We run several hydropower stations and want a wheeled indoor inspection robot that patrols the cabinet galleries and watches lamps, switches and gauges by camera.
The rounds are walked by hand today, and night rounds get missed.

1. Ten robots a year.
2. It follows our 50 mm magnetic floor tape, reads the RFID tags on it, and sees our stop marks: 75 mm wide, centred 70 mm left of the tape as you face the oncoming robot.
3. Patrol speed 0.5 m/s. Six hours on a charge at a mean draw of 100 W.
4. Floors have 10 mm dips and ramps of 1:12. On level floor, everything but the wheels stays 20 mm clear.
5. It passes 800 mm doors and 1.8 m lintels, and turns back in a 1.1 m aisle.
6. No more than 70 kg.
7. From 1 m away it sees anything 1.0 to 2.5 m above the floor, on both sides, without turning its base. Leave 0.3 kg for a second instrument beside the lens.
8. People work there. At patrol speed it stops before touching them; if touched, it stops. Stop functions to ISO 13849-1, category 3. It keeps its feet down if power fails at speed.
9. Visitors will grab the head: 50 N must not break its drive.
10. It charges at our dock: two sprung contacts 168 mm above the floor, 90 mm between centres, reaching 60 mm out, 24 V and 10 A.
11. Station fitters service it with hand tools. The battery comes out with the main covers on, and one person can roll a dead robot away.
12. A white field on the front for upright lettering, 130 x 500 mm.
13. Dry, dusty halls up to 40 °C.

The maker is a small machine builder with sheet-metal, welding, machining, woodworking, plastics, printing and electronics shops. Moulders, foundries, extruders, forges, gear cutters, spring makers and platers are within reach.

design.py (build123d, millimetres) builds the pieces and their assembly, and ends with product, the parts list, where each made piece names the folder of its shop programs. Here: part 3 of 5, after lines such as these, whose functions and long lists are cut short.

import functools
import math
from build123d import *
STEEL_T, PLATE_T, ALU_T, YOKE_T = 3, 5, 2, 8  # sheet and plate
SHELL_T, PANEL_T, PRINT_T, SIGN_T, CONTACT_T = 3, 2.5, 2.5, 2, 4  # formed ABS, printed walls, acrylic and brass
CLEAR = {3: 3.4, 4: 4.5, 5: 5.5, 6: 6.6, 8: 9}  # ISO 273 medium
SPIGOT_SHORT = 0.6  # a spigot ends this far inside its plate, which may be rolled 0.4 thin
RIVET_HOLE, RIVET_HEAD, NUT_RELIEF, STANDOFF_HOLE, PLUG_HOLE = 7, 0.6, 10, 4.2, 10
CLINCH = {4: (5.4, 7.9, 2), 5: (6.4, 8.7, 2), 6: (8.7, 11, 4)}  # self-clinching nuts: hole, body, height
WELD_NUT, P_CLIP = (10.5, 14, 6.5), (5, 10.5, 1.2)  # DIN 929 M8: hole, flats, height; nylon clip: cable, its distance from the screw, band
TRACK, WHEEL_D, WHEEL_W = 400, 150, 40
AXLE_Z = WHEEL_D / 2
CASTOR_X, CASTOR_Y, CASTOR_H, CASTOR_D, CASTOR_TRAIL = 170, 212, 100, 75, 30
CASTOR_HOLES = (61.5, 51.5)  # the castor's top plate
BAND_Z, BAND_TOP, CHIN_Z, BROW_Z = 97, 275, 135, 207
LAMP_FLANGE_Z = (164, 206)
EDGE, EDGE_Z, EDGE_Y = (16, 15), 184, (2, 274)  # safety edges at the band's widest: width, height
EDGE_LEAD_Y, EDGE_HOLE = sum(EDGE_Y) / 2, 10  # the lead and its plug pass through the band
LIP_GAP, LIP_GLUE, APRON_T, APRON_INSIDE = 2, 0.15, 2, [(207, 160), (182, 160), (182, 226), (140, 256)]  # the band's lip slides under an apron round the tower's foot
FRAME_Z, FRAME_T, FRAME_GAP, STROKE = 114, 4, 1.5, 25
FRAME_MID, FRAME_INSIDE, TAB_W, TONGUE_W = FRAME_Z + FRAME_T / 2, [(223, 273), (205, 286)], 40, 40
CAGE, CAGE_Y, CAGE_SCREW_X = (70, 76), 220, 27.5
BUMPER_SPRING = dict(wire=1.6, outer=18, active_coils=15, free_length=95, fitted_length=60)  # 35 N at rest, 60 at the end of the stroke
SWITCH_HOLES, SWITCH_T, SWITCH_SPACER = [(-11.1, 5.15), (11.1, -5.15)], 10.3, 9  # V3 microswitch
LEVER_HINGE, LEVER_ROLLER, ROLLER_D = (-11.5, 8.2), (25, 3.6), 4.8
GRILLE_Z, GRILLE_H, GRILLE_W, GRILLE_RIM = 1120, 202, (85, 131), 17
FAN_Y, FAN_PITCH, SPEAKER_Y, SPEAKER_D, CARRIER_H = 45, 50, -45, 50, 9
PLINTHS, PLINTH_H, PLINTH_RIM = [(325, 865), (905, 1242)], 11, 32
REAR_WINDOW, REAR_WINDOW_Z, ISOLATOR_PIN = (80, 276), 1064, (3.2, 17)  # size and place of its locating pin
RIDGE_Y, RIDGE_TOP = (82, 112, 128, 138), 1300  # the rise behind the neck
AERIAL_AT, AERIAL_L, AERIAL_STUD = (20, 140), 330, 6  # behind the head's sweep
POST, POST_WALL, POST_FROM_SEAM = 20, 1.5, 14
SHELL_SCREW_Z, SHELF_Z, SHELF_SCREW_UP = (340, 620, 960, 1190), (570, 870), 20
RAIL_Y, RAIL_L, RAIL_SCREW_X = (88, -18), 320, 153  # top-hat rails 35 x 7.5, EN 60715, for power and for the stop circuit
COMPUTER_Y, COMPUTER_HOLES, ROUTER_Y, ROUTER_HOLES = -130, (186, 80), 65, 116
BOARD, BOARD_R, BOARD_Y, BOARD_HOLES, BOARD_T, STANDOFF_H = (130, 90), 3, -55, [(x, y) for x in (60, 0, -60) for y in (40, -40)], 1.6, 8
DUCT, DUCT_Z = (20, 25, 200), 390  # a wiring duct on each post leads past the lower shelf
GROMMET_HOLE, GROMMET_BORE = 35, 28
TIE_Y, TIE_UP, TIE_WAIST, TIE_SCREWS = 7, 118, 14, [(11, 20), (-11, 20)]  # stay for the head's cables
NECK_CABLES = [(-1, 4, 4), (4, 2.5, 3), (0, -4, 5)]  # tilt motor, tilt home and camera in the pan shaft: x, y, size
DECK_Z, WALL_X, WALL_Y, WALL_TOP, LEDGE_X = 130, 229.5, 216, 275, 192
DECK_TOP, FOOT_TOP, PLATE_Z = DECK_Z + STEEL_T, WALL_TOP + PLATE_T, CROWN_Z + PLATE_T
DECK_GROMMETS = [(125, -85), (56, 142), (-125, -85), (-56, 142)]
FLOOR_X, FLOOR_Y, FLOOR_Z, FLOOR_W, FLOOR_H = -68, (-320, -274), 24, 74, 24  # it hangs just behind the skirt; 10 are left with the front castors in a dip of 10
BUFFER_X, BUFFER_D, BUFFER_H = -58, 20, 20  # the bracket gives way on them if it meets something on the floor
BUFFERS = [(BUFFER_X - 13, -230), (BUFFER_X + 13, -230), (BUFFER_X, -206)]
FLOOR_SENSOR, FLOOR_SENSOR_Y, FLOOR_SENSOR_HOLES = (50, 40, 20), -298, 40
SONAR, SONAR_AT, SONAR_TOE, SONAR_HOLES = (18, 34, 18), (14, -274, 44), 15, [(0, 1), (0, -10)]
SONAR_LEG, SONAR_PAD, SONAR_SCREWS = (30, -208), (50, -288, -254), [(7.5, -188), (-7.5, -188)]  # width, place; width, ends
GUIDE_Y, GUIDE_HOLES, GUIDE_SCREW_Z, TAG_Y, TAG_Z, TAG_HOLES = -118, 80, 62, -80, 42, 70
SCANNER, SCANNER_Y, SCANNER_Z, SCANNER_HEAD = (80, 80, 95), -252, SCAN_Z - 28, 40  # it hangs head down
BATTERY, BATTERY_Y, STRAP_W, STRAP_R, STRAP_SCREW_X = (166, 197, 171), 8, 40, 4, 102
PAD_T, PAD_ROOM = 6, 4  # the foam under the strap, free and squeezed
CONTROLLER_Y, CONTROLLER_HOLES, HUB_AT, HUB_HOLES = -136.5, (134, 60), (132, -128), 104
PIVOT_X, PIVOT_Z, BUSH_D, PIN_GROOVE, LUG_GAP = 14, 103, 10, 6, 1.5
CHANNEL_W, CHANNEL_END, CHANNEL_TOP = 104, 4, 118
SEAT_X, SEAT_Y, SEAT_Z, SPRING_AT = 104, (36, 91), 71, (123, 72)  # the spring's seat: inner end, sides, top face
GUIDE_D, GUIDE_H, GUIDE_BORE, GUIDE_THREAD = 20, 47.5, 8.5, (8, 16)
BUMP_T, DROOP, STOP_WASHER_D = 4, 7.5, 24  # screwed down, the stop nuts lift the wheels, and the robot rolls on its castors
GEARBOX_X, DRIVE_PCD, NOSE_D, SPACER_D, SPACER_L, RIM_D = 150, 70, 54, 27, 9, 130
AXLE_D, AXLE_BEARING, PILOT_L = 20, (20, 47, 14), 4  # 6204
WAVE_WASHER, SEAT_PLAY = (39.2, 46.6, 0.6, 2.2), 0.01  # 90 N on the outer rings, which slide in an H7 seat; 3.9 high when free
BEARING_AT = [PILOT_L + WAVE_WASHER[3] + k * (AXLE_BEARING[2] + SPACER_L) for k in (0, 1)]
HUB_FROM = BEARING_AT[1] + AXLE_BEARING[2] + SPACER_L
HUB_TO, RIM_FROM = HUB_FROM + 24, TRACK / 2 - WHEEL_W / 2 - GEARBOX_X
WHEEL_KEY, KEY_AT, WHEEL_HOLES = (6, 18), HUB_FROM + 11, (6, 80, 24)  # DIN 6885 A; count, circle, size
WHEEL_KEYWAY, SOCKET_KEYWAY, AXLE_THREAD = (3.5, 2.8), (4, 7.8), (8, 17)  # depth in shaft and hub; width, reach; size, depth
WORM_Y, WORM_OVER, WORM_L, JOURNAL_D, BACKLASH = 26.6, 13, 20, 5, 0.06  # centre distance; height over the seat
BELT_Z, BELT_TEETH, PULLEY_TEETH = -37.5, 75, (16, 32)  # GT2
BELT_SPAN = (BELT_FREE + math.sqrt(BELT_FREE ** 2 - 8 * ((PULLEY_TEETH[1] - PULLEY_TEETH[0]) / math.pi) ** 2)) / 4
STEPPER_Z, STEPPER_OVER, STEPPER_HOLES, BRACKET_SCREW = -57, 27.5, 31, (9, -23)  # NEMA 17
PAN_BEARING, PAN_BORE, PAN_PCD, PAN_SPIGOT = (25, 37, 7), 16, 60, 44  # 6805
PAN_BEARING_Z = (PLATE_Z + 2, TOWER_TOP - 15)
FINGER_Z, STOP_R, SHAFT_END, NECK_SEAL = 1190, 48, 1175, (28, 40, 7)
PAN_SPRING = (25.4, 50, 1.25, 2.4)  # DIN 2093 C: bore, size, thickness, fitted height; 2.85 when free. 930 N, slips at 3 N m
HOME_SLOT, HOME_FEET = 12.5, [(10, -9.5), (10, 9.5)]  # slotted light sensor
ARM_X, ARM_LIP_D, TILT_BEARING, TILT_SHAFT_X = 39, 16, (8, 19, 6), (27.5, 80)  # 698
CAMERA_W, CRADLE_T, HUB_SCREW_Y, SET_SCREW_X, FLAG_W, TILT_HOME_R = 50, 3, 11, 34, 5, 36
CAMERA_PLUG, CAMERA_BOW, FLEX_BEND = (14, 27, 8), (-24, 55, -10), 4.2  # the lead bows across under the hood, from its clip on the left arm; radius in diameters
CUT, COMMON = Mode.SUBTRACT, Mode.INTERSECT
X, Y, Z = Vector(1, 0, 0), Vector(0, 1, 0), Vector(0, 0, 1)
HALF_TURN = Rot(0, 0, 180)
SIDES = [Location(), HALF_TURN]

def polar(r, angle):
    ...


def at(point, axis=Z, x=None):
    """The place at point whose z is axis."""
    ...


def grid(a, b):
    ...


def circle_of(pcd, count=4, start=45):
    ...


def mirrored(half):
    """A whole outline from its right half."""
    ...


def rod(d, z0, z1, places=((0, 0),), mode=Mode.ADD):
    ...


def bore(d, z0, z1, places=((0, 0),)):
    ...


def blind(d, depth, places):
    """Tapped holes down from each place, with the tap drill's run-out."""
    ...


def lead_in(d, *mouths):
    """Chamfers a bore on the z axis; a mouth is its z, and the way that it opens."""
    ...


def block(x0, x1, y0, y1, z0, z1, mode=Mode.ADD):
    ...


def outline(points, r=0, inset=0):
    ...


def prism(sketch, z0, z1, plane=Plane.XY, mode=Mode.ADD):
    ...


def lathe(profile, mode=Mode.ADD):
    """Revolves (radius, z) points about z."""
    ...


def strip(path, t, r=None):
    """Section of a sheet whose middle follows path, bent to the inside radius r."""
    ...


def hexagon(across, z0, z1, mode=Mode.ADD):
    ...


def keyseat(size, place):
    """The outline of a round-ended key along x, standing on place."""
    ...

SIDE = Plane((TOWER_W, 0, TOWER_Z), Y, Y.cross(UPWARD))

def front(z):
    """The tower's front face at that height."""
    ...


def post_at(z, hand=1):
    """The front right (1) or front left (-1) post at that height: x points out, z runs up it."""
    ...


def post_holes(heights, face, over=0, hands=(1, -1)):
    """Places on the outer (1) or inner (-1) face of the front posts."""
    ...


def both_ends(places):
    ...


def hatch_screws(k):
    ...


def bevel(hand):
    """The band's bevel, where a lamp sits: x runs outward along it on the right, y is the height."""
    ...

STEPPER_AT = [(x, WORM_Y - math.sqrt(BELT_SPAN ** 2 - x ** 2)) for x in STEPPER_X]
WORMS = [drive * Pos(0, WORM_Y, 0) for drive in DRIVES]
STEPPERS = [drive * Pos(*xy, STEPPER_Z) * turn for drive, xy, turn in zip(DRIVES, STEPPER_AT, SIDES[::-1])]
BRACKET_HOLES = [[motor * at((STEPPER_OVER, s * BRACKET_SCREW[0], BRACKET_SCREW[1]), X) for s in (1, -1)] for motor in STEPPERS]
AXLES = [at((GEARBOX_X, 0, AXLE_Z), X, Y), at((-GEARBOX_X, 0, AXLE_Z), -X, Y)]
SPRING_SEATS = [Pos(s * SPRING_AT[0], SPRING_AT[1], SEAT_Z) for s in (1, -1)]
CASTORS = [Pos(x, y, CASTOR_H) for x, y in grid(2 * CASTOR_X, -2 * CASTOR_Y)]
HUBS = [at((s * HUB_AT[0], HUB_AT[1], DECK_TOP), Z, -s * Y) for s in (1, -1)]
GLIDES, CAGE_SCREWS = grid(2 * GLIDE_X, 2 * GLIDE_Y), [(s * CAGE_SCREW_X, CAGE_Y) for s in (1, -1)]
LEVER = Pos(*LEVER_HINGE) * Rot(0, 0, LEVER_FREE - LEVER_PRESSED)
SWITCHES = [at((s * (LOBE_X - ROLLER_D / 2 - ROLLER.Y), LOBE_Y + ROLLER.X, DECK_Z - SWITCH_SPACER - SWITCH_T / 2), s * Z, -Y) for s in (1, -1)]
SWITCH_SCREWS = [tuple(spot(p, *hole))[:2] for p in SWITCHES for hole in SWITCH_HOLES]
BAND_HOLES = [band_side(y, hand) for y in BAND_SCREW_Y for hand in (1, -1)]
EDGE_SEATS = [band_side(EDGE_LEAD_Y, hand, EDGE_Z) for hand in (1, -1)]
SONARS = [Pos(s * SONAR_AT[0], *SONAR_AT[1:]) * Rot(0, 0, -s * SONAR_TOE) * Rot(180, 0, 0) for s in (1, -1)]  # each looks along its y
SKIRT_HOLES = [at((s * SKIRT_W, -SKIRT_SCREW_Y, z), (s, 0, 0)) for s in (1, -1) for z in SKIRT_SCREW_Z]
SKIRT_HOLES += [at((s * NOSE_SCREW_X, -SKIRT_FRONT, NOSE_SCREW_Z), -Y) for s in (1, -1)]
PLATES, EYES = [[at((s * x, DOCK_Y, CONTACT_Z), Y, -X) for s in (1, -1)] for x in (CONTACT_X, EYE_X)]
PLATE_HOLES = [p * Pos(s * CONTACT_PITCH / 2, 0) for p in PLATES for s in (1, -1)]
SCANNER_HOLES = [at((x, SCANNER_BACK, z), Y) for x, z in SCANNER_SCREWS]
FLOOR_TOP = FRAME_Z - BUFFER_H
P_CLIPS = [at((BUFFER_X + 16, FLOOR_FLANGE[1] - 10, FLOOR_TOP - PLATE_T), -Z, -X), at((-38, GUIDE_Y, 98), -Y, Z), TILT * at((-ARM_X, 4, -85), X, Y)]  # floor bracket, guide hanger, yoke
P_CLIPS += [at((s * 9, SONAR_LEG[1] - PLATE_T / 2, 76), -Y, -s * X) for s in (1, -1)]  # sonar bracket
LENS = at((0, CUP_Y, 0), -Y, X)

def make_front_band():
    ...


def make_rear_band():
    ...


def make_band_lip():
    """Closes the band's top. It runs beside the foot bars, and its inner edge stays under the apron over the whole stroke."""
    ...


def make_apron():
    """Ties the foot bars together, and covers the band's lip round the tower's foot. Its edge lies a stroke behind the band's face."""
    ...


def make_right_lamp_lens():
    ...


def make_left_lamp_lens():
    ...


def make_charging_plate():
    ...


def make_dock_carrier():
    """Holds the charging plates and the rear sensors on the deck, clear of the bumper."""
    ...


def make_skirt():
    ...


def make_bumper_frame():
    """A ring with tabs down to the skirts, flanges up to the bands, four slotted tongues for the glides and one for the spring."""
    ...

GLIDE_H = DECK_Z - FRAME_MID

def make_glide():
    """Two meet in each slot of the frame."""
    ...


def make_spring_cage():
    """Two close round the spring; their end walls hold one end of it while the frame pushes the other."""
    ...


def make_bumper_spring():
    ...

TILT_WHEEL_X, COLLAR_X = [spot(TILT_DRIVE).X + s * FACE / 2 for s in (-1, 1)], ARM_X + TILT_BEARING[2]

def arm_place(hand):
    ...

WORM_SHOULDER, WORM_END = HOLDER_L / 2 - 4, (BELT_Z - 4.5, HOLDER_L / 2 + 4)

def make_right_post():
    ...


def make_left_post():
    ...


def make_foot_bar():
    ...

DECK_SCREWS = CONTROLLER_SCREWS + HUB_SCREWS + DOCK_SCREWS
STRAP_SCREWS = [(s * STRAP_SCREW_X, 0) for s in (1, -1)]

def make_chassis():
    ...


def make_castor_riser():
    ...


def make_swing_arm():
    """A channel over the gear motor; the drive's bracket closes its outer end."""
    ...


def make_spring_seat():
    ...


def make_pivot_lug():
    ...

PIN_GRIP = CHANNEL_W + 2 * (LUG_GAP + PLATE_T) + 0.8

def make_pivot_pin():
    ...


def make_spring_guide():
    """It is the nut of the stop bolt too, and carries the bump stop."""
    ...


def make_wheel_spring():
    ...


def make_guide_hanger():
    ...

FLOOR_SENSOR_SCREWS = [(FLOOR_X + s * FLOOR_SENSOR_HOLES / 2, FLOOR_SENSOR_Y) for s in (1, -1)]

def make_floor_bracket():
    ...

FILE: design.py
def make_sonar_bracket():
    """Screwed under the deck, so that it comes off for the pivot pins."""
    (w, leg), (pad, *ends), low, top = SONAR_LEG, SONAR_PAD, SONAR_AT[2] + PLATE_T / 2, DECK_Z - PLATE_T / 2
    with BuildPart() as bracket:
        prism(strip([(SONAR_AT[1], low), (leg, low), (leg, top), (SONAR_SCREWS[0][1] + 9, top)], PLATE_T), -w / 2, w / 2, Plane.YZ)
        prism(outline(mirrored([(pad / 2, y) for y in ends]), 4), SONAR_AT[2], SONAR_AT[2] + PLATE_T)
        bore(4, -PLATE_T, 0, over(SONARS, SONAR_HOLES) + P_CLIPS[3:])
        bore(5, DECK_Z - PLATE_T, DECK_Z, SONAR_SCREWS)
    return bracket.part


def make_battery_tray():
    w, deep = BATTERY[0] / 2, BATTERY[1] / 2 + ALU_T + ALU_T / 2
    with BuildPart() as tray:
        prism(strip([(BATTERY_Y + s * deep, z) for s, z in ((1, 30), (1, ALU_T / 2), (-1, ALU_T / 2), (-1, 30))], ALU_T), -w, w, Plane.YZ)
        prism(outline(mirrored([(STRAP_SCREW_X + 12, -STRAP_W / 2), (STRAP_SCREW_X + 12, STRAP_W / 2)]), 4), 0, ALU_T)
        bore(CLEAR[6], 0, ALU_T, STRAP_SCREWS)
    return tray.part


STRAP = mirrored([(STRAP_SCREW_X + 12, ALU_T / 2), *[(BATTERY[0] / 2 + 0.5 + ALU_T / 2, z + ALU_T / 2) for z in (0, BATTERY[2] + PAD_ROOM)]])


def make_battery_strap():
    with BuildPart() as strap:
        prism(strip(STRAP, ALU_T, STRAP_R), -STRAP_W / 2, STRAP_W / 2, Plane.XZ)
        bore(CLEAR[6], 0, ALU_T, STRAP_SCREWS)
    return strap.part


def make_battery_pad():
    with BuildPart() as pad:
        with BuildSketch():
            RectangleRounded(BATTERY[0] - 20, STRAP_W - 4, 4)
        extrude(amount=PAD_T)
    return pad.part


# ======== Wheel drive
def make_drive_bracket():
    w = CHANNEL_W / 2 + STEEL_T
    with BuildPart() as bracket:
        prism(outline(mirrored([(28, AXLE_Z - 42), (w, AXLE_Z - 15), (w, CHANNEL_TOP)]), 3), GEARBOX_X, GEARBOX_X + PLATE_T, Plane.YZ)
        bore(NOSE_D + 0.4, 0, PLATE_T, [AXLES[0]])
        bore(CLEAR[6], 0, PLATE_T, [AXLES[0] * Pos(*p) for p in circle_of(DRIVE_PCD)])
    return bracket.part


LIP_AT, AXLE_SEAT_R = BEARING_AT[1] + AXLE_BEARING[2], (AXLE_BEARING[1] + SEAT_PLAY) / 2
AXLE_HOUSING = [(NOSE_D / 2 - 0.5, SPIGOT_SHORT), (NOSE_D / 2, SPIGOT_SHORT + 0.5), (NOSE_D / 2, PLATE_T), (42, PLATE_T), (42, PLATE_T + 12), (29, PLATE_T + 12), (29, LIP_AT + 2), (28, LIP_AT + 3)]
AXLE_HOUSING_BORE = [(20.5, LIP_AT + 3), (20.5, LIP_AT), (AXLE_SEAT_R, LIP_AT), (AXLE_SEAT_R, SPIGOT_SHORT + 0.5), (AXLE_SEAT_R + 0.5, SPIGOT_SHORT)]


def make_axle_housing():
    with BuildPart() as housing:
        lathe(AXLE_HOUSING + AXLE_HOUSING_BORE)
        bore(6, 0, 20, circle_of(DRIVE_PCD))
    return housing.part


AXLE_K6 = (AXLE_D + 0.01) / 2
AXLE = [(12.5, 2), (13, 2.5), (13, BEARING_AT[0]), (AXLE_K6, BEARING_AT[0]), (AXLE_K6, LIP_AT + 1), (AXLE_D / 2 - 0.02, LIP_AT + 2), (AXLE_D / 2 - 0.02, HUB_TO - 1.5), (AXLE_D / 2 - 1, HUB_TO - 0.5)]
KEY_SEAT = at((AXLE_D / 2 - WHEEL_KEYWAY[0], 0, KEY_AT), X, Z)
AXLE_SOCKET = (12, 25, 19)  # bore for the gearbox's shaft, its depth, the keyway's depth


def make_axle():
    with BuildPart() as axle:
        lathe([(0, AXLE[0][1]), *AXLE, (0, AXLE[-1][1])])
        bore(AXLE_SOCKET[0], 0, AXLE_SOCKET[1])
        lead_in(AXLE_SOCKET[0], (AXLE[0][1], -1))
        block(0, SOCKET_KEYWAY[1], -SOCKET_KEYWAY[0] / 2, SOCKET_KEYWAY[0] / 2, 0, AXLE_SOCKET[2], CUT)
        extrude(keyseat(WHEEL_KEY, KEY_SEAT), 5, dir=X, mode=CUT)
        blind(*AXLE_THREAD, [Pos(0, 0, AXLE[-1][1])])
    return axle.part


def make_axle_spacer():
    with BuildPart() as spacer:
        rod(SPACER_D, 0, SPACER_L)
        bore(AXLE_D + 0.2, 0, SPACER_L)
        lead_in(AXLE_D + 0.2, (0, -1), (SPACER_L, 1))
    return spacer.part


WHEEL = [(RIM_D / 2, RIM_FROM), (RIM_D / 2, RIM_FROM + WHEEL_W - 1), (RIM_D / 2 - 1, RIM_FROM + WHEEL_W), (22, RIM_FROM + WHEEL_W), (22, HUB_TO - 1), (21, HUB_TO)]
WHEEL_DISH = [(AXLE_D / 2, HUB_TO), (AXLE_D / 2, HUB_FROM + 0.5), (AXLE_D / 2 + 0.5, HUB_FROM), (RIM_D / 2 - 9, HUB_FROM), (RIM_D / 2 - 6, HUB_FROM - 3), (RIM_D / 2 - 6, RIM_FROM)]


def make_wheel():
    with BuildPart() as wheel:
        lathe(WHEEL + WHEEL_DISH)
        block(0, AXLE_D / 2 + WHEEL_KEYWAY[1], -WHEEL_KEY[0] / 2, WHEEL_KEY[0] / 2, HUB_FROM, HUB_TO, CUT)
        bore(WHEEL_HOLES[2], HUB_FROM, HUB_TO, circle_of(WHEEL_HOLES[1], WHEEL_HOLES[0], 0))
    return wheel.part


def make_wheel_washer():
    with BuildPart() as washer:
        rod(32, 0, STEEL_T)
        bore(CLEAR[8], 0, STEEL_T)
    return washer.part


# ======== Standard parts
def shank(d, length):
    lead = min(0.12 * d, 0.6)
    return [(0, -length), (d / 2 - lead, -length), (d / 2, lead - length)]


@functools.cache
def make_screw(standard, d, length):
    with BuildPart() as screw:
        if standard == "ISO4762":
            r, high = {3: 5.5, 4: 7, 5: 8.5, 6: 10, 8: 13}[d] / 2, d
            lathe(shank(d, length) + [(d / 2, 0), (r, 0), (r, 0.9 * d), (0.9 * r, d), (0, d)])
        elif standard == "ISO7380":
            r, high = {3: 5.7, 4: 7.6, 5: 9.5, 6: 10.5, 8: 14}[d] / 2, 0.55 * d
            lathe(shank(d, length) + [(d / 2, 0), (r, 0), (r, 0.08 * d), (0.9 * r, 0.22 * d), (0.42 * r, high), (0, high)])
        elif standard == "ISO10642":
            high = 0
            lathe(shank(d, length) + [(d / 2, -0.62 * d), (1.12 * d, 0), (0, 0)])
        else:
            high = 0
            lathe(shank(d, length) + [(d / 2, 0), (0, 0)])
        hexagon({"ISO4762": 0.8, "ISO4026": 0.5}.get(standard, 0.62) * d, high - 0.4 * d, high, CUT)
    return screw.part


@functools.cache
def make_nut(d, across, high, collar=0):
    with BuildPart() as nut:
        hexagon(across, 0, high)
        if collar:
            rod(0.9 * across, high, high + collar)
        bore(d, 0, high + collar)
    return nut.part


def make_stop_bolt():
    with BuildPart() as bolt:
        lathe(shank(8, 100) + [(4, 0), (0, 0)])
        hexagon(13, 0, 5.3)
    return bolt.part


def make_weld_nut():
    with BuildPart() as nut:
        hexagon(WELD_NUT[1], 0, WELD_NUT[2])
        rod(WELD_NUT[0] - 0.1, -0.9, 0)
        bore(8, -1, WELD_NUT[2])
    return nut.part


def make_bonding_nut():
    with BuildPart() as nut:
        rod(23, 0, 1.2)
        bore(3, 0, 1.2, circle_of(16, 6, 30))  # the glue keys into these
        hexagon(8, 1.2, 5.2)
        bore(5, 0, 5.2)
    return nut.part


def make_wave_washer():
    """At its working height."""
    inside, outside, thick, high = WAVE_WASHER
    edges = [Edge.make_spline([(*polar(d / 2, a), (high - thick) / 2 * (1 + math.cos(math.radians(3 * a)))) for a in range(0, 360, 10)], periodic=True) for d in (inside, outside)]
    with BuildPart() as washer:
        extrude(Face.make_surface_from_curves(*edges), thick, dir=Z)
    return washer.part


CLIP_CABLE = at((-P_CLIP[1], 0, P_CLIP[0] / 2 + P_CLIP[2]), Y)


def make_p_clip():
    with BuildPart() as clip:
        rod(P_CLIP[0] + 2 * P_CLIP[2], -5, 5, [CLIP_CABLE])
        block(-P_CLIP[1], 5, -5, 5, 0, 2 * P_CLIP[2])
        bore(P_CLIP[0], -5, 5, [CLIP_CABLE])
        bore(4.4, 0, 2 * P_CLIP[2])
    return clip.part


def make_duct():
    with BuildPart() as duct:
        with BuildSketch():
            RectangleRounded(*DUCT[:2], 1.5)
            Rectangle(DUCT[0] - 2.4, DUCT[1] - 2.4, mode=CUT)
        extrude(amount=DUCT[2])
    return duct.part


@functools.cache
def make_ring(inside, outside, z0, z1):
    """Washers, shims, inserts and standoffs."""
    with BuildPart() as ring:
        rod(outside, z0, z1)
        bore(inside, z0, z1)
    return ring.part


def make_disc(d, z0, z1):
    with BuildPart() as disc:
        rod(d, z0, z1)
    return disc.part


@functools.cache
def make_collared(inside, body, deep, collar, high):
    """Clinch nuts, rivet nuts and flanged bushes: the collar stands on z = 0."""
    with BuildPart() as part:
        lathe([(inside / 2, -deep), (body / 2, -deep), (body / 2, 0), (collar / 2, 0), (collar / 2, high), (inside / 2, high)])
    return part.part


@functools.cache
def make_clip(seat, outside, thick, mouth):
    with BuildPart() as clip:
        rod(outside, 0, thick)
        bore(seat, 0, thick)
        block(0, outside, -mouth / 2, mouth / 2, 0, thick, CUT)
    return clip.part


@functools.cache
def make_dowel(d, length):
    with BuildPart() as dowel:
        rod(d, 0, length)
        chamfer(dowel.edges().filter_by(GeomType.CIRCLE), 0.1 * d)
    return dowel.part


def make_key(size):
    with BuildPart() as key:
        extrude(keyseat(size, Location()), size[0])
    return key.part


@functools.cache
def make_inner_ring(d, outside, wide):
    return make_ring(d, d + 0.32 * (outside - d), 0, wide)


@functools.cache
def make_outer_ring(d, outside, wide, flanged=False):
    """The outer ring with its balls and seals, which lie back from the faces."""
    inner, race, r = (d + 0.32 * (outside - d)) / 2 + 0.1, outside / 2 - 0.15 * (outside - d), outside / 2
    rim = [(r, wide - 1), (r + 1, wide - 1), (r + 1, wide)] if flanged else [(r, wide - 0.3), (r - 0.3, wide)]
    with BuildPart() as ring:
        lathe([(inner, 0.3), (race, 0.3), (race, 0), (r - 0.3, 0), (r, 0.3), *rim, (race, wide), (race, wide - 0.3), (inner, wide - 0.3)])
    return ring.part


def make_shaft_seal():
    """Drawn free: its lip and its rubber case press."""
    lip, case, high = NECK_SEAL[0] / 2, NECK_SEAL[1] / 2 + 0.1, NECK_SEAL[2]
    with BuildPart() as seal:
        lathe([(case - 1.5, 0), (case, 0), (case, high), (lip + 0.6, high), (lip - 0.3, 4.5), (lip + 0.8, 3), (lip + 1.6, 5.5), (case - 1.5, 5.5)])
    return seal.part


@functools.cache
def make_disc_spring(inside, outside, thick, high):
    """As fitted; its inner edge stands on z = 0."""
    with BuildPart() as spring:
        lathe([(inside / 2, 0), (outside / 2, high - thick), (outside / 2, high), (inside / 2, thick)])
    return spring.part


def make_ring_nut():
    with BuildPart() as nut:
        lathe([(12.5, 0), (16.5, 0), (19.5, 1), (19.5, 7.5), (16.5, 7.5), (16.5, 10.5), (12.5, 10.5)])
        with PolarLocations(19.5, 4):
            Box(5, 5, 22, mode=CUT)
    return nut.part


def make_hole_plug():
    r = PLUG_HOLE / 2
    with BuildPart() as plug:
        lathe([(0, 0), (r - 1.05, 0), (r - 1.05, -9), (r - 0.5, -9), (r + 0.3, -3.8), (r - 0.05, -SHELL_T), (r - 0.05, 0), (6.5, 0), (6.5, 1.2), (0, 1.5)])
        for turn in (0, 90):
            with Locations(Pos(0, 0, -5) * Rot(0, 0, turn)):
                Box(12, 1.4, 8.4, mode=CUT)
    return plug.part


def make_cable_bush():
    with BuildPart() as bush:
        rod(PAN_BORE + 0.6, -8, 0)
        for x, y, d in NECK_CABLES:
            bore(d, -8, 0, [(x, y)])
    return bush.part


def make_cable_tie():
    w = TIE_WAIST / 2
    loop = [(-w, TIE_Y + ALU_T), (-w, TIE_Y - 1), (-2, -6.5), (2.2, -6.5), (w, 2), (w, TIE_Y + ALU_T)]
    with BuildPart() as tie:
        prism(outline(loop, 1.2, -1.2), -1.8, 1.8)
        block(-3.2, 3.2, TIE_Y + ALU_T, TIE_Y + ALU_T + 4.6, -3.1, 3.1)
        prism(outline(loop), -4, 4, mode=CUT)
    return tie.part


LUGS = {4: (8, 1.6, 14, 4.2), 6: (10, 1.7, 18, 5.5)}  # ring terminals: palm, its thickness, reach, barrel


def lug_end(d):
    return at((LUGS[d][2], 0, LUGS[d][3] / 2), X)


@functools.cache
def make_lug(d):
    palm, thick, reach, barrel = LUGS[d]
    with BuildPart() as lug:
        rod(palm, 0, thick)
        block(0, reach - 6, -0.45 * barrel, 0.45 * barrel, 0, thick)
        rod(barrel - 0.2, -7, 0, [lug_end(d)])
        bore(d + 0.3, 0, thick)
    return lug.part


@functools.cache
def make_grommet(panel):
    r, hole = GROMMET_BORE / 2, GROMMET_HOLE / 2
    with BuildPart() as grommet:
        lathe([(r, -2), (hole + 2.5, -2), (hole + 2.5, 0), (hole, 0), (hole, panel), (hole + 2.5, panel), (hole + 2.5, panel + 2), (r, panel + 2)])
    return grommet.part


# ======== Bought units, to their catalogue sizes
def make_tyre():
    with BuildPart() as tyre:
        rod(WHEEL_D, RIM_FROM, RIM_FROM + WHEEL_W)
        fillet(tyre.edges().filter_by(GeomType.CIRCLE), 4)
        bore(RIM_D + 0.1, RIM_FROM, RIM_FROM + WHEEL_W)
    return tyre.part


GEARMOTOR = {"motor": (57, -102, -52), "brake": (56, -128, -102), "encoder": (42, -142, -128)}  # diameter, from, to


def make_wheel_gearbox():
    with BuildPart() as gearbox:
        with BuildSketch():
            RectangleRounded(62, 62, 5)
        extrude(amount=-8)
        rod(52, GEARMOTOR["motor"][2], 0)
        rod(AXLE_BEARING[1] - 0.06, 0, PILOT_L)
        bore(39, 0, PILOT_L)
        bore(12.2, -12, 0)
        bore(20.4, -12, -6)
        bore(CLEAR[6], -8, 0, circle_of(DRIVE_PCD))
    return gearbox.part


def make_gearbox_shaft():
    with BuildPart() as shaft:
        rod(11.97, -11.9, 20)
        chamfer(shaft.edges().group_by(Axis.Z)[-1], 0.5)
        rod(20, -11.9, -6.1)
        block(0, 7.5, -2, 2, 3, 17)
    return shaft.part


def lead_out(section):
    d, z0, z1 = GEARMOTOR[section]
    return at((-d / 2 - 4, 0, (z0 + z1) / 2), -X)


def make_gearmotor_section(section):
    with BuildPart() as case:
        rod(*GEARMOTOR[section])
        chamfer(case.edges().filter_by(GeomType.CIRCLE), 1.5)
        rod(10, -8, 0, [lead_out(section)])
    return case.part


def make_castor_plate():
    with BuildPart() as plate:
        with BuildSketch():
            RectangleRounded(77, 67, 6)
        extrude(amount=-2.5)
        bore(8.2, -3, 0, grid(*CASTOR_HOLES))
        lathe([(0, -2.5), (18, -2.5), (23, -6.8), (5, -6.8), (5, -14.2), (7.4, -14.2), (4.8, -16.6), (0, -16.6)])  # upper race and king pin
    return plate.part


CASTOR_AXLE = at((0, CASTOR_TRAIL, CASTOR_D / 2 - CASTOR_H), X)


def make_castor_fork():
    axle = CASTOR_D / 2 - CASTOR_H
    with BuildPart() as fork:
        prism(strip(mirrored([(17.25, axle - 12), (17.25, -12.75)]), 2.5, 3.75), -45, 30, Plane.XZ)
        prism(outline([(-25, -11), (25, -11), (CASTOR_TRAIL + 13, axle - 11), (CASTOR_TRAIL - 8, axle - 11), (-25, -21)], 3), -20, 20, Plane.YZ, COMMON)
        lathe([(0, -11.5), (25, -11.5), (23, -7), (0, -7)])  # lower race
        bore(10.2, -15, 0)
        rod(8, -22, 22, [CASTOR_AXLE])
        rod(13, 18.5, 23.5, [CASTOR_AXLE, CASTOR_AXLE * Rot(180, 0, 0)])
    return fork.part


def make_castor_wheel():
    half = [(4.1, 15.8), (9, 15.8), (9, 5), (25, 5), (25, 12.5), (CASTOR_D / 2 - 3, 12.5), (CASTOR_D / 2, 9.5)]
    with BuildPart() as wheel:
        lathe(half + [(r, -z) for r, z in half[::-1]])
    return wheel.part


def make_buffer_stud():
    with BuildPart() as plate:
        rod(BUFFER_D, 0, 2)
        rod(6, -18, 0)
    return plate.part


def make_buffer_rubber():
    with BuildPart() as rubber:
        rod(BUFFER_D - 0.5, 2, BUFFER_H - 2)
        bore(10, BUFFER_H - 7, BUFFER_H)
    return rubber.part


def make_buffer_nut():
    with BuildPart() as plate:
        rod(BUFFER_D, -2, 0)
        rod(10, -7, 0)
        bore(6, -6, 0)
    return plate.part


def make_stepper():
    with BuildPart() as case:
        block(-21.15, 21.15, -21.15, 21.15, -34, 0)
        chamfer(case.edges().filter_by(Axis.Z), 4.5)
        rod(22, 0, 2)
        block(-26, -21, -8, 8, -33, -25)  # socket
        bore(5.2, -8, 2)
        bore(3, -4.5, 0, grid(STEPPER_HOLES, STEPPER_HOLES))
    return case.part


def make_stepper_shaft():
    with BuildPart() as shaft:
        rod(JOURNAL_D, -7.9, 24)
        block(-3, 3, 2, 3, 9, 24, CUT)
    return shaft.part

def make_pulley(teeth, hub):
    """GT2: the middle of the teeth lies on z = 0, the hub below."""
    r = teeth / math.pi - 0.254
    with BuildPart() as pulley:
        with BuildSketch():
            Circle(r)
            with PolarLocations(r - 0.15, teeth):
                Circle(0.6, mode=CUT)
        extrude(amount=3.5, both=True)
        rod(2 * r + 3.6, 3.5, 4.5)
        rod(2 * r + 3.6, -4.5, -3.5)
        rod(hub, -11.5, -4.5)
        bore(JOURNAL_D, -12, 5)
        bore(3, 0, hub, [at((0, 0, -8), Y)])
    return pulley.part


def make_belt():
    """GT2, round the worm's pulley at the origin and the motor's on x; its teeth are left undrawn."""
    def loop(out):
        r = [n / math.pi + out for n in PULLEY_TEETH[::-1]]
        a = math.degrees(math.acos((r[0] - r[1]) / BELT_SPAN))
        big, small = [[Vector(x) + Vector(polar(size, t)) for t in turns] for x, size, turns in (((0, 0), r[0], (a, 180, -a)), ((BELT_SPAN, 0), r[1], (-a, 0, a)))]
        return Wire([Edge.make_three_point_arc(*big), Edge.make_line(big[2], small[0]), Edge.make_three_point_arc(*small), Edge.make_line(small[2], big[0])])
    with BuildPart() as belt:
        extrude(Face(loop(0.5), [loop(-0.254)]), 3, both=True)
    return belt.part


def make_home_sensor():
    with BuildPart() as sensor:
        block(-4, 14, -3.5, 3.5, 0, 20)
        block(6, 14, -13, 13, 0, 3)
        block(-4, 5, -4, 4, HOME_SLOT - 2.5, HOME_SLOT + 2.5, CUT)
        bore(3.3, 0, 3, HOME_FEET)
    return sensor.part


CAMERA_HOLES = [at((s * CAMERA_W / 2, t * HUB_SCREW_Y, 0), (s, 0, 0)) for s in (1, -1) for t in (1, -1)]


def make_camera():
    with BuildPart() as camera:
        block(-CAMERA_W / 2, CAMERA_W / 2, -59, 15, -24, 24)
        chamfer(camera.edges().filter_by(Axis.Y), 2)
        rod(30, -9, 0.5, [LENS])
        rod(10, -12, 0, [at(CAMERA_PLUG, Y)])  # socket, with its screw-locked plug
        bore(3, -7, 0, CAMERA_HOLES)
    return camera.part


def make_battery():
    with BuildPart() as battery:
        with BuildSketch():
            RectangleRounded(*BATTERY[:2], 6)
        extrude(amount=BATTERY[2])
        fillet(battery.edges().group_by(Axis.Z)[-1], 3)
        rod(18, BATTERY[2], BATTERY[2] + 4, POLES)
        bore(6, BATTERY[2] - 8, BATTERY[2] + 4, POLES)
        rod(12, BATTERY[2], BATTERY[2] + 4, [BMS_PORT])
        for s in (1, -1):  # webbing handles
            prism(strip(mirrored([(65, BATTERY[2] - 1), (50, BATTERY[2] + 11)]), 2, 6), s * 44 - 10, s * 44 + 10, Plane.XZ)
    return battery.part


POLES, BMS_PORT = [(55, 70), (-55, 70)], (-55, -70)  # plus, minus; CAN socket


def make_main_fuse():
    with BuildPart() as fuse:
        block(-10, 10, -10, 38, 0, 3)
        block(-11, 11, 14, 38, 3, 22)
        rod(8, 22, 30, [(0, 26)])
        bore(CLEAR[6], 0, 3)
    return fuse.part


def make_boxed(size, foot, holes, ports=(), ribs=0):
    """A unit in a case with a screw flange: ports stand on its lid."""
    with BuildPart() as case:
        with BuildSketch():
            RectangleRounded(*size[:2], 3)
        extrude(amount=size[2])
        block(-foot[0] / 2, foot[0] / 2, -foot[1] / 2, foot[1] / 2, 0, 3)
        bore(CLEAR[4], 0, 3, holes)
        if ports:
            rod(9, size[2], size[2] + 4, ports)
        if ribs:
            with Locations((0, -12, size[2])), GridLocations(size[0] / (ribs + 1), 0, ribs, 1):
                Box(5, size[1] - 24, 16, mode=CUT)
    return case.part


CONTROLLER_PORTS = [(x, 28) for x in (52, 24, -24, -52)] + [(x, -5) for x in (30, 15, -15, -30)] + [(45, -24), (-45, -24)]  # motors and encoders; supply and CAN; control, encoders out
HUB_PORTS = [(0, y) for y in (-39, -26, -13, 0, 13, 26, 39)]
COMPUTER_PORTS = [(x, 44) for x in (-60, -36, -12, 12, 36, 60)]
ROUTER_PORTS = [(-30, 20), (0, 20), (30, 20), (40, -10)]


def make_block_sensor(size, holes):
    with BuildPart() as sensor:
        with BuildSketch():
            RectangleRounded(*size[:2], 3)
        extrude(amount=size[2])
        chamfer(sensor.edges().group_by(Axis.Z)[-1], 1)
        bore(CLEAR[4], 0, size[2], holes)
    return sensor.part


def make_sonar_head():
    with BuildPart() as head:
        add(make_block_sensor(SONAR, SONAR_HOLES))
        bore(14, -0.5, 0, [at((0, SONAR[1] / 2, SONAR[2] / 2), Y)])  # the transducer's face
    return head.part


def make_safety_edge():
    """A hollow rubber profile along y, on its adhesive foot at z = 0."""
    w, high = EDGE
    with BuildPart() as edge:
        with BuildSketch(Plane.XZ) as profile:
            Rectangle(w, high, align=(Align.CENTER, Align.MIN))
            fillet(profile.vertices().group_by(Axis.Y)[-1], w / 2 - 0.5)
        extrude(amount=EDGE_Y[1] - EDGE_LEAD_Y, both=True)
        bore(w - 6, EDGE_Y[0] + 4, EDGE_Y[1] - 4, [at((0, -EDGE_LEAD_Y, high / 2), Y)])
        bore(3, 0, high / 2)  # for its lead
    return edge.part


def make_panel_part(neck, deep, head):
    """A threaded body behind the panel's face at z = 0, and a head of (radius, z) points before it."""
    with BuildPart() as part:
        lathe([(0, -deep), (neck / 2, -deep), (neck / 2, 0), *head, (0, head[-1][1])])
    return part.part


def make_push_button():
    return make_panel_part(22, 40, [(14.5, 0), (14.5, 6), (11, 6), (11, 9)])


def make_isolator():
    with BuildPart() as switch:
        add(make_panel_part(22, 48, [(24, 0), (24, 5), (13, 7), (13, 14)]))
        block(-5, 5, -21, 21, 7, 28)
        rod(ISOLATOR_PIN[0] - 0.2, -ALU_T, 0, [(0, ISOLATOR_PIN[1])])
    return switch.part


def make_bumper_switch():
    half = SWITCH_T / 2
    with BuildPart() as switch:
        block(-13.9, 13.9, -7.95, 7.95, -half, half)
        for s in (1, -1):  # ears for the lever's pin
            block(-13, -10, 7, 9.2, s * (half - 2.4), s * half)
        bore(1.6, 1 - half, half - 1, [LEVER_HINGE])
        block(-9.25, -8.75, -16, -7, -2.4, 2.4)  # tabs
        for y in (4.5, -1.5):
            block(13, 22, y - 0.25, y + 0.25, -2.4, 2.4)
        bore(3.1, -half, half, SWITCH_HOLES)
    return switch.part


def make_switch_lever():
    """Its hinge is the z axis."""
    with BuildPart() as lever:
        rod(1.4, 1.1 - SWITCH_T / 2, SWITCH_T / 2 - 1.1)
        block(0, LEVER_ROLLER[0], 0.4, 0.9, -2.2, 2.2)
        block(LEVER_ROLLER[0] - 1.5, LEVER_ROLLER[0] + 1.5, 0.4, LEVER_ROLLER[1], -2.2, 2.2)
        rod(ROLLER_D, -1.6, 1.6, [LEVER_ROLLER])
    return lever.part


SCANNER_PORT = (-20, SCANNER_Y + 20, SCANNER_Z + SCANNER[2] + 4)


def make_scanner():
    neck, top = SCANNER_Z + SCANNER_HEAD, SCANNER_Z + SCANNER[2]
    with BuildPart() as scanner:
        prism(outline([(x, SCANNER_Y + y) for x, y in mirrored([(SCANNER[0] / 2, s * SCANNER[1] / 2) for s in (-1, 1)])], 6), neck, top)
        with Locations((0, SCANNER_Y, SCANNER_Z + SCANNER_HEAD / 2)):  # window
            Cone(30, 36, SCANNER_HEAD)
        rod(12, top, SCANNER_PORT[2], [SCANNER_PORT[:2]])
        bore(5, -8, 0, SCANNER_HOLES)
    return scanner.part


def make_aerial():
    with BuildPart() as aerial:
        lathe([(0, -10), (AERIAL_STUD / 2, -10), (AERIAL_STUD / 2, 0), (7, 0), (7, 8), (3, 26), (1.25, 28), (1.25, AERIAL_L), (0, AERIAL_L)])
    return aerial.part


def make_rail():
    with BuildPart() as rail:
        prism(strip(mirrored([(17.5, 7), (13, 7), (13, 0.5)]), 1, 0.5), -RAIL_L / 2, RAIL_L / 2, Plane.YZ)
        bore(CLEAR[4], 0, 1, [(s * RAIL_SCREW_X, 0) for s in (1, -1)])
    return rail.part


RAIL_UNITS = {"Terminal group": (0, [108.5], 78.6, 50, 47), "Fuse block": (0, [49], 36, 70, 62), "Contactor": (0, [6, -41], 45, 80, 85),  # rail, places, width, depth, height
              "Charge relay": (0, [-79], 27, 80, 68), "Converter": (0, [-121], 52.5, 90, 58),
              "Brake relay": (1, [69], 22.5, 99, 112), "Safety relay": (1, [12], 90, 99, 112), "Sonar unit": (1, [-45], 22.5, 99, 112),
              "Precharge unit": (1, [-74.5], 35, 80, 68), "End clamp": (1, [85.5, -97.5], 9.5, 50, 47)}
TERMINAL_PITCH = 8.2  # seven of them, an end plate of 2.2 and two clamps of 9.5


def make_rail_unit(name):
    w, deep, high = RAIL_UNITS[name][2:]
    with BuildPart() as unit:
        prism(outline(mirrored([(deep / 2, 3), (deep / 2, 0.65 * high), (deep / 4, 0.65 * high), (deep / 4, high)])), -w / 2, w / 2, Plane.YZ)
        prism(outline(mirrored([(18, 3), (16.9, 6), (16.9, 6.5), (17.5, 6.5), (17.5, 22), (16, 22), (16, 7.5)])), -w, w, Plane.YZ, CUT)  # catches for EN 60715 rail
        for s in (1, -1):
            block(-w, w, s * 18.8, s * 20, 0, 22, CUT)
    return unit.part


def make_fan():
    with BuildPart() as fan:
        with BuildSketch():
            RectangleRounded(60, 60, 4)
            Circle(28.5, mode=CUT)
        extrude(amount=25)
        rod(26, 2, 24)
        with Locations((0, 0, 12)), PolarLocations(20.5, 7), Locations(Rot(50, 0, 0)):
            Box(17, 18, 1.2)
        bore(CLEAR[4], 0, 25, grid(FAN_PITCH, FAN_PITCH))
    return fan.part


def make_speaker():
    with BuildPart() as speaker:
        lathe([(0, 6), (21, 0), (SPEAKER_D / 2, 0), (SPEAKER_D / 2, 3), (14, 10), (14, 18), (0, 18)])
    return speaker.part


def make_lamp_module():
    with BuildPart() as module:
        block(-33, 33, -15, 15, 0, 6)
    return module.part


# ======== Where the copies stand
def on(places, x=0, y=0, z=0):
    return [p * Pos(x, y, z) for p in places]


def over(places, points, z=0):
    return [p * Pos(*xy[:2], z) for p in places for xy in points]


def flipped(places):
    return [p * Rot(180, 0, 0) for p in places]


HERE, DECK = [Location()], [Pos(0, 0, DECK_TOP)]
SHELVES = [Pos(0, 0, z) for z in SHELF_Z]
SPIN = [worm * Rot(0, 0, -90) for worm in WORMS]
WORM_PULLEYS = [p * at((0, 0, BELT_Z), -Z, -X) for p in SPIN]
MOTOR_PULLEYS = on(STEPPERS, z=BELT_Z - STEPPER_Z)
WORM_SEATS = [worm * turn * Pos(0, 0, WORM_SHOULDER) for worm in WORMS for turn in (Location(), Rot(180, 0, 0))]
BELTS = [worm * at((0, 0, BELT_Z), Z, (x, y - WORM_Y, 0)) for worm, (x, y) in zip(WORMS, STEPPER_AT)]
ARMS = [arm_place(1), arm_place(-1)]
TILT_HUBS = on(ARMS, z=CAMERA_W / 2 + CRADLE_T - ARM_X)
TILT_SHAFTS = on(ARMS, z=-ARM_X)
TILT_SPRINGS = TILT_SHAFTS[0] * Pos(0, 0, TILT_WHEEL_X[1] + STEEL_T)
PAN_CLUTCH = Pos(0, 0, FINGER_Z - PAN_SPRING[3])
BRACKET_NUTS = flipped(on(sum(BRACKET_HOLES, []), z=-STEEL_T))
PIN_HEADS = [at((s * PIVOT_X, -CHANNEL_W / 2 - LUG_GAP - PLATE_T, PIVOT_Z), Y, X) for s in (1, -1)]
BUSHES = [at((s * PIVOT_X, t * CHANNEL_W / 2, PIVOT_Z), t * Y) for s in (1, -1) for t in (1, -1)]
DROOP_STOPS = on(SPRING_SEATS, z=DECK_TOP + DROOP - SEAT_Z)
GLIDE_AT, CAGE_AT = over(HERE, GLIDES, FRAME_MID), Pos(0, CAGE_Y, FRAME_MID)
GLIDE_NUTS = flipped(over(HERE, GLIDES + CAGE_SCREWS, FRAME_MID - GLIDE_H))
BUMPER_SPRING_AT = at((0, CAGE_Y - BUMPER_SPRING["fitted_length"] / 2, FRAME_MID), Y)
SKIRT_NUTS, BAND_NUTS = [flipped(on(both_ends(holes), z=-t - FRAME_T)) for holes, t in ((SKIRT_HOLES, ALU_T), (BAND_HOLES, SHELL_T))]
BATTERY_AT = Pos(0, BATTERY_Y, DECK_TOP + ALU_T)
FUSE_AT, MINUS_AT = over([BATTERY_AT], POLES, BATTERY[2] + 4)
GUIDES, TAG_AT = both_ends([at((0, GUIDE_Y, GUIDE_SCREW_Z - 15), -Y, X)]), at((0, TAG_Y, TAG_Z), -Z, X)
FLOOR_AT = Pos(FLOOR_X, FLOOR_SENSOR_Y, FLOOR_Z + PLATE_T)
CONTROLLER_AT, COMPUTER_AT, ROUTER_AT = Pos(0, CONTROLLER_Y, DECK_TOP), Pos(0, COMPUTER_Y, SHELF_Z[0] + ALU_T), Pos(0, ROUTER_Y, SHELF_Z[1] + ALU_T)
RAILS, BOARD_AT = [Pos(0, y, SHELF_Z[0] + ALU_T) for y in RAIL_Y], Pos(0, BOARD_Y, SHELF_Z[1] + STANDOFF_H)
UNITS_AT = {name: [RAILS[rail] * Pos(x, 0) for x in places] for name, (rail, places, *_) in RAIL_UNITS.items()}
BUFFER_AT = over(HERE, BUFFERS, FLOOR_TOP)
DUCTS = both_ends([post_at(DUCT_Z, hand) * Pos(-0.25, hand * (POST + DUCT[1]) / 2) for hand in (1, -1)])  # front right, front left, rear left, rear right
AERIAL = Pos(*AERIAL_AT, RIDGE_TOP)
PANELS = both_ends([SIDE.location])
HATCH_NUTS = [p for panel in PANELS for k in range(len(PLINTHS)) for p in over([panel], hatch_screws(k), PLINTH_H)]
SHELL_NUTS = both_ends(post_holes(SHELL_SCREW_Z, 1))
SHELF_NUTS = [p for z in SHELF_Z for p in both_ends(post_holes([z + SHELF_SCREW_UP], -1))]
GRILLE_AT = front(GRILLE_Z).location
CARRIER_AT = GRILLE_AT * Pos(0, 0, -SHELL_T)
FAN_AT, SPEAKER_AT = flipped([CARRIER_AT * Pos(0, FAN_Y, -CARRIER_H), CARRIER_AT * Pos(0, SPEAKER_Y, 1 - CARRIER_H)])
STAY_AT = Pos(0, 0, SHELF_Z[1] + ALU_T)
LAMPS = flipped([bevel(hand).location * Pos(hand * 47, sum(LAMP_FLANGE_Z) / 2, -SHELL_T - 3) for hand in (1, -1)])
PLATE_LUGS = [p * at((0, 0, -3.2), -Z, Y) for p in PLATES]
TOP = [Pos(0, 0, PLATE_Z + PLATE_T)]

if __name__ == "__main__":
    def each(piece, places):
        return [place * piece for place in places]

    def cap(d, length, places):
        return each(make_screw("ISO4762", d, length), places)

    def button(d, length, places):
        return each(make_screw("ISO7380", d, length), places)

    def sunk(d, length, places):
        return each(make_screw("ISO10642", d, length), places)

    def grub(d, length, places):
        return each(make_screw("ISO4026", d, length), places)

    def clinched(d, places):
        return each(make_collared(d, CLINCH[d][0], 0.9, *CLINCH[d][1:]), places)

    def railed(name):
        return each(make_rail_unit(name), UNITS_AT[name])

    lock_nut, lock_nut_6, rivet_nut = make_nut(8, 13, 6.8, 2.4), make_nut(6, 10, 5.2, 1.8), make_collared(5, RIVET_HOLE, 11.9, 7.9, RIVET_HEAD)
    washer_6 = make_ring(6.4, 12, 0, 1.6)
    axle_seats = [p * Pos(0, 0, z) for p in AXLES for z in BEARING_AT]
    pan_seats = [Pos(0, 0, z) for z in PAN_BEARING_Z]

    assembly = Compound(children=[
        Location() * make_chassis(),  # Chassis-1
        *each(make_castor_riser(), CASTORS),  # Castor riser
        *each(make_weld_nut(), over(CASTORS, grid(*CASTOR_HOLES), STEEL_T)),  # Castor nut
        *each(make_pivot_lug(), both_ends([at((0, -CHANNEL_W / 2 - LUG_GAP, PIVOT_Z), -Y, X)])),  # Pivot lug
        *clinched(4, flipped(over(DECK, DECK_SCREWS, -STEEL_T))),  # Deck nut
        *clinched(6, flipped(over(DECK, STRAP_SCREWS, -STEEL_T))),  # Strap nut
        *each(make_guide_hanger(), SIDES),  # Guide hanger
        *each(make_grommet(STEEL_T), over(HERE, DECK_GROMMETS, DECK_Z)),  # Deck grommet

        *each(make_swing_arm(), SIDES),  # Swing arm
        *each(make_drive_bracket(), SIDES),  # Drive bracket
        *each(make_spring_seat(), [Pos(0, 0, SEAT_Z - PLATE_T), at((0, 0, SEAT_Z), -Z, -X)]),  # Spring seat
        *each(make_collared(8, BUSH_D, 4.5, 15, 1), BUSHES),  # Pivot bush
        *each(make_pivot_pin(), PIN_HEADS),  # Pivot pin
        *each(make_clip(PIN_GROOVE, 12, 0.7, 5.3), [p * Pos(0, 0, PIN_GRIP) * Rot(0, 0, -90) for p in PIN_HEADS]),  # Pivot clip
        *each(make_spring_guide(), SPRING_SEATS),  # Spring guide
        *each(make_wheel_spring(), SPRING_SEATS),  # Wheel spring
        *each(make_stop_bolt(), flipped(on(SPRING_SEATS, z=-PLATE_T))),  # Stop bolt
        *each(make_ring(7.8, GUIDE_D, 0, BUMP_T), on(SPRING_SEATS, z=GUIDE_H) + DROOP_STOPS),  # Bump stop
        *each(make_ring(8.4, STOP_WASHER_D, 0, 2), on(DROOP_STOPS, z=BUMP_T)),  # Stop washer
        *each(lock_nut, on(DROOP_STOPS, z=BUMP_T + 2)),  # Stop nut

        *each(make_axle_housing(), AXLES),  # Axle housing
        *each(make_outer_ring(*AXLE_BEARING), axle_seats),  # Axle bearing outer
        *each(make_inner_ring(*AXLE_BEARING), axle_seats),  # Axle bearing inner
        *each(make_wave_washer(), on(AXLES, z=PILOT_L)),  # Wave washer
        *each(make_axle_spacer(), on(axle_seats, z=AXLE_BEARING[2])),  # Axle spacer
        *each(make_axle(), AXLES),  # Axle
        *each(make_key(WHEEL_KEY), [p * KEY_SEAT for p in AXLES]),  # Wheel key
        *each(make_wheel(), AXLES),  # Wheel
        *each(make_tyre(), AXLES),  # Tyre
        *each(make_wheel_washer(), on(AXLES, z=HUB_TO)),  # Wheel washer
        *each(make_ring(8.7, 13.5, 0, 2.5), on(AXLES, z=HUB_TO + STEEL_T)),  # Lock washer
        *button(8, 20, on(AXLES, z=HUB_TO + STEEL_T + 2.5)),  # Wheel screw
        *each(make_wheel_gearbox(), AXLES),  # Wheel gearbox
        *each(make_gearbox_shaft(), AXLES),  # Gearbox shaft
        *each(make_gearmotor_section("motor"), AXLES),  # Wheel motor
        *each(make_gearmotor_section("brake"), AXLES),  # Wheel brake
        *each(make_gearmotor_section("encoder"), AXLES),  # Wheel encoder
        *cap(6, 25, flipped(over(AXLES, circle_of(DRIVE_PCD), -8))),  # Gearbox screw

        *each(make_castor_plate(), CASTORS),  # Castor plate
        *each(make_castor_fork(), CASTORS),  # Castor fork
        *each(make_castor_wheel(), [p * CASTOR_AXLE for p in CASTORS]),  # Castor wheel
        *button(8, 16, flipped(over(CASTORS, grid(*CASTOR_HOLES), -2.5))),  # Castor bolt

        *each(make_block_sensor((165, 44, 25), [(s * GUIDE_HOLES / 2, 15) for s in (1, -1)]), GUIDES),  # Guide sensor
        *cap(4, 30, over(GUIDES, [(s * GUIDE_HOLES / 2, 15) for s in (1, -1)], 25)),  # Guide screw
        TAG_AT * make_block_sensor((86, 50, 16), [(s * TAG_HOLES / 2, 0) for s in (1, -1)]),  # Tag reader-1
        *button(4, 20, over([TAG_AT], [(s * TAG_HOLES / 2, 0) for s in (1, -1)], 16)),  # Tag screw
        Location() * make_scanner(),  # Scanner-1
        *button(5, 10, on(SCANNER_HOLES, z=STEEL_T)),  # Scanner screw
        Location() * make_sonar_bracket(),  # Sonar bracket-1
        *button(5, 10, over(DECK, SONAR_SCREWS)),  # Sonar bracket screw
        *each(make_sonar_head(), SONARS),  # Sonar head
        *button(4, 25, over(SONARS, SONAR_HOLES, SONAR[2])),  # Sonar screw
        Location() * make_dock_carrier(),  # Dock carrier-1
        *each(make_panel_part(18, 40, [(12, 0), (12, 4), (9, 4), (9, 14)]), EYES),  # Obstacle sensor
        *each(make_nut(18, 24, 4), flipped(on(EYES, z=-SHELL_T))),  # Obstacle sensor nut
        *each(make_charging_plate(), PLATES),  # Charging plate
        *sunk(4, 12, on(PLATE_HOLES + PLATES, z=CONTACT_T)),  # Contact screw
        *each(make_nut(4, 7, 3.2), flipped(on(PLATE_HOLES, z=-SHELL_T) + PLATES) + on(PLATE_LUGS, z=LUGS[4][1])),  # Contact nut
        *each(make_lug(4), PLATE_LUGS),  # Contact lug
        CONTROLLER_AT * make_boxed((120, 83, 25), (146, 83), grid(*CONTROLLER_HOLES), CONTROLLER_PORTS),  # Wheel controller-1
        *each(make_boxed((30, 92, 20), (30, 116), [(0, s * HUB_HOLES / 2) for s in (1, -1)], HUB_PORTS), HUBS),  # Sensor hub
        *button(4, 8, over(DECK, DECK_SCREWS, 3)),  # Deck screw
        DECK[0] * make_battery_tray(),  # Battery tray-1
        BATTERY_AT * make_battery(),  # Battery-1
        Pos(0, 0, DECK_TOP + ALU_T + BATTERY[2] + PAD_ROOM - PAD_T) * make_battery_pad(),  # Battery pad-1
        Pos(0, 0, DECK_TOP + ALU_T) * make_battery_strap(),  # Battery strap-1
        *cap(6, 12, over(DECK, STRAP_SCREWS, 2 * ALU_T)),  # Strap screw
        FUSE_AT * make_main_fuse(),  # Main fuse-1
        MINUS_AT * make_lug(6),  # Pole lug-1
        *cap(6, 12, on([FUSE_AT], z=3) + on([MINUS_AT], z=LUGS[6][1])),  # Pole screw

        Location() * make_bumper_frame(),  # Bumper frame-1
        *clinched(5, SKIRT_NUTS),  # Skirt nut
        *clinched(6, BAND_NUTS),  # Band nut
        *each(make_glide(), GLIDE_AT + flipped(GLIDE_AT)),  # Glide
        *each(make_spring_cage(), [CAGE_AT, *flipped([CAGE_AT])]),  # Spring cage
        BUMPER_SPRING_AT * make_bumper_spring(),  # Bumper spring-1
        *cap(6, 40, over(DECK, GLIDES + CAGE_SCREWS)),  # Glide screw
        *each(washer_6, GLIDE_NUTS),  # Glide washer
        *each(lock_nut_6, on(GLIDE_NUTS, z=1.6)),  # Glide nut
        *each(make_bumper_switch(), SWITCHES),  # Bumper switch
        *each(make_switch_lever(), [p * LEVER for p in SWITCHES]),  # Switch lever
        *each(make_ring(3.2, 7, -SWITCH_SPACER, 0), over(HERE, SWITCH_SCREWS, DECK_Z)),  # Switch spacer
        *cap(3, 30, over(DECK, SWITCH_SCREWS)),  # Switch screw
        *each(make_nut(3, 5.5, 2.4, 1.6), flipped(over(HERE, SWITCH_SCREWS, DECK_Z - SWITCH_SPACER - SWITCH_T))),  # Switch nut
        *each(make_buffer_stud(), BUFFER_AT),  # Buffer stud
        *each(make_buffer_rubber(), BUFFER_AT),  # Long buffer
        *each(make_buffer_nut(), on(BUFFER_AT, z=BUFFER_H)),  # Buffer nut
        *button(6, 8, on(BUFFER_AT, z=BUFFER_H + FRAME_T)),  # Floor bracket screw
        *each(lock_nut_6, flipped(on(BUFFER_AT, z=-PLATE_T))),  # Stud nut
        Location() * make_floor_bracket(),  # Floor bracket-1
        FLOOR_AT * make_block_sensor(FLOOR_SENSOR, [(s * FLOOR_SENSOR_HOLES / 2, 0) for s in (1, -1)]),  # Floor sensor-1
        *button(4, 25, over(HERE, FLOOR_SENSOR_SCREWS, FLOOR_Z + PLATE_T + FLOOR_SENSOR[2])),  # Floor sensor screw
        *each(make_p_clip(), P_CLIPS),  # Cable clip
        *button(4, 8, on(P_CLIPS, z=2 * P_CLIP[2])),  # Clip screw
        *each(make_skirt(), SIDES),  # Skirt
        *button(5, 10, both_ends(SKIRT_HOLES)),  # Skirt screw
        Location() * make_front_band(),  # Front band-1
        HALF_TURN * make_rear_band(),  # Rear band-1
        *each(make_band_lip(), on(SIDES, z=BAND_TOP + LIP_GLUE)),  # Band lip
        *each(make_safety_edge(), both_ends(EDGE_SEATS)),  # Safety edge
        *each(washer_6, both_ends(BAND_HOLES)),  # Band washer
        *button(6, 12, on(both_ends(BAND_HOLES), z=1.6)),  # Band screw
        bevel(1).location * make_right_lamp_lens(),  # Right lamp lens-1
        bevel(-1).location * make_left_lamp_lens(),  # Left lamp lens-1
        *each(make_lamp_module(), LAMPS),  # Lamp module

        *each(make_foot_bar(), both_ends([Pos(0, 0, WALL_TOP)])),  # Foot bar
        *each(make_apron(), on(SIDES, z=FOOT_TOP)),  # Apron
        *each(make_right_post(), both_ends([post_at(FOOT_TOP, 1)])),  # Right post
        *each(make_left_post(), both_ends([post_at(FOOT_TOP, -1)])),  # Left post
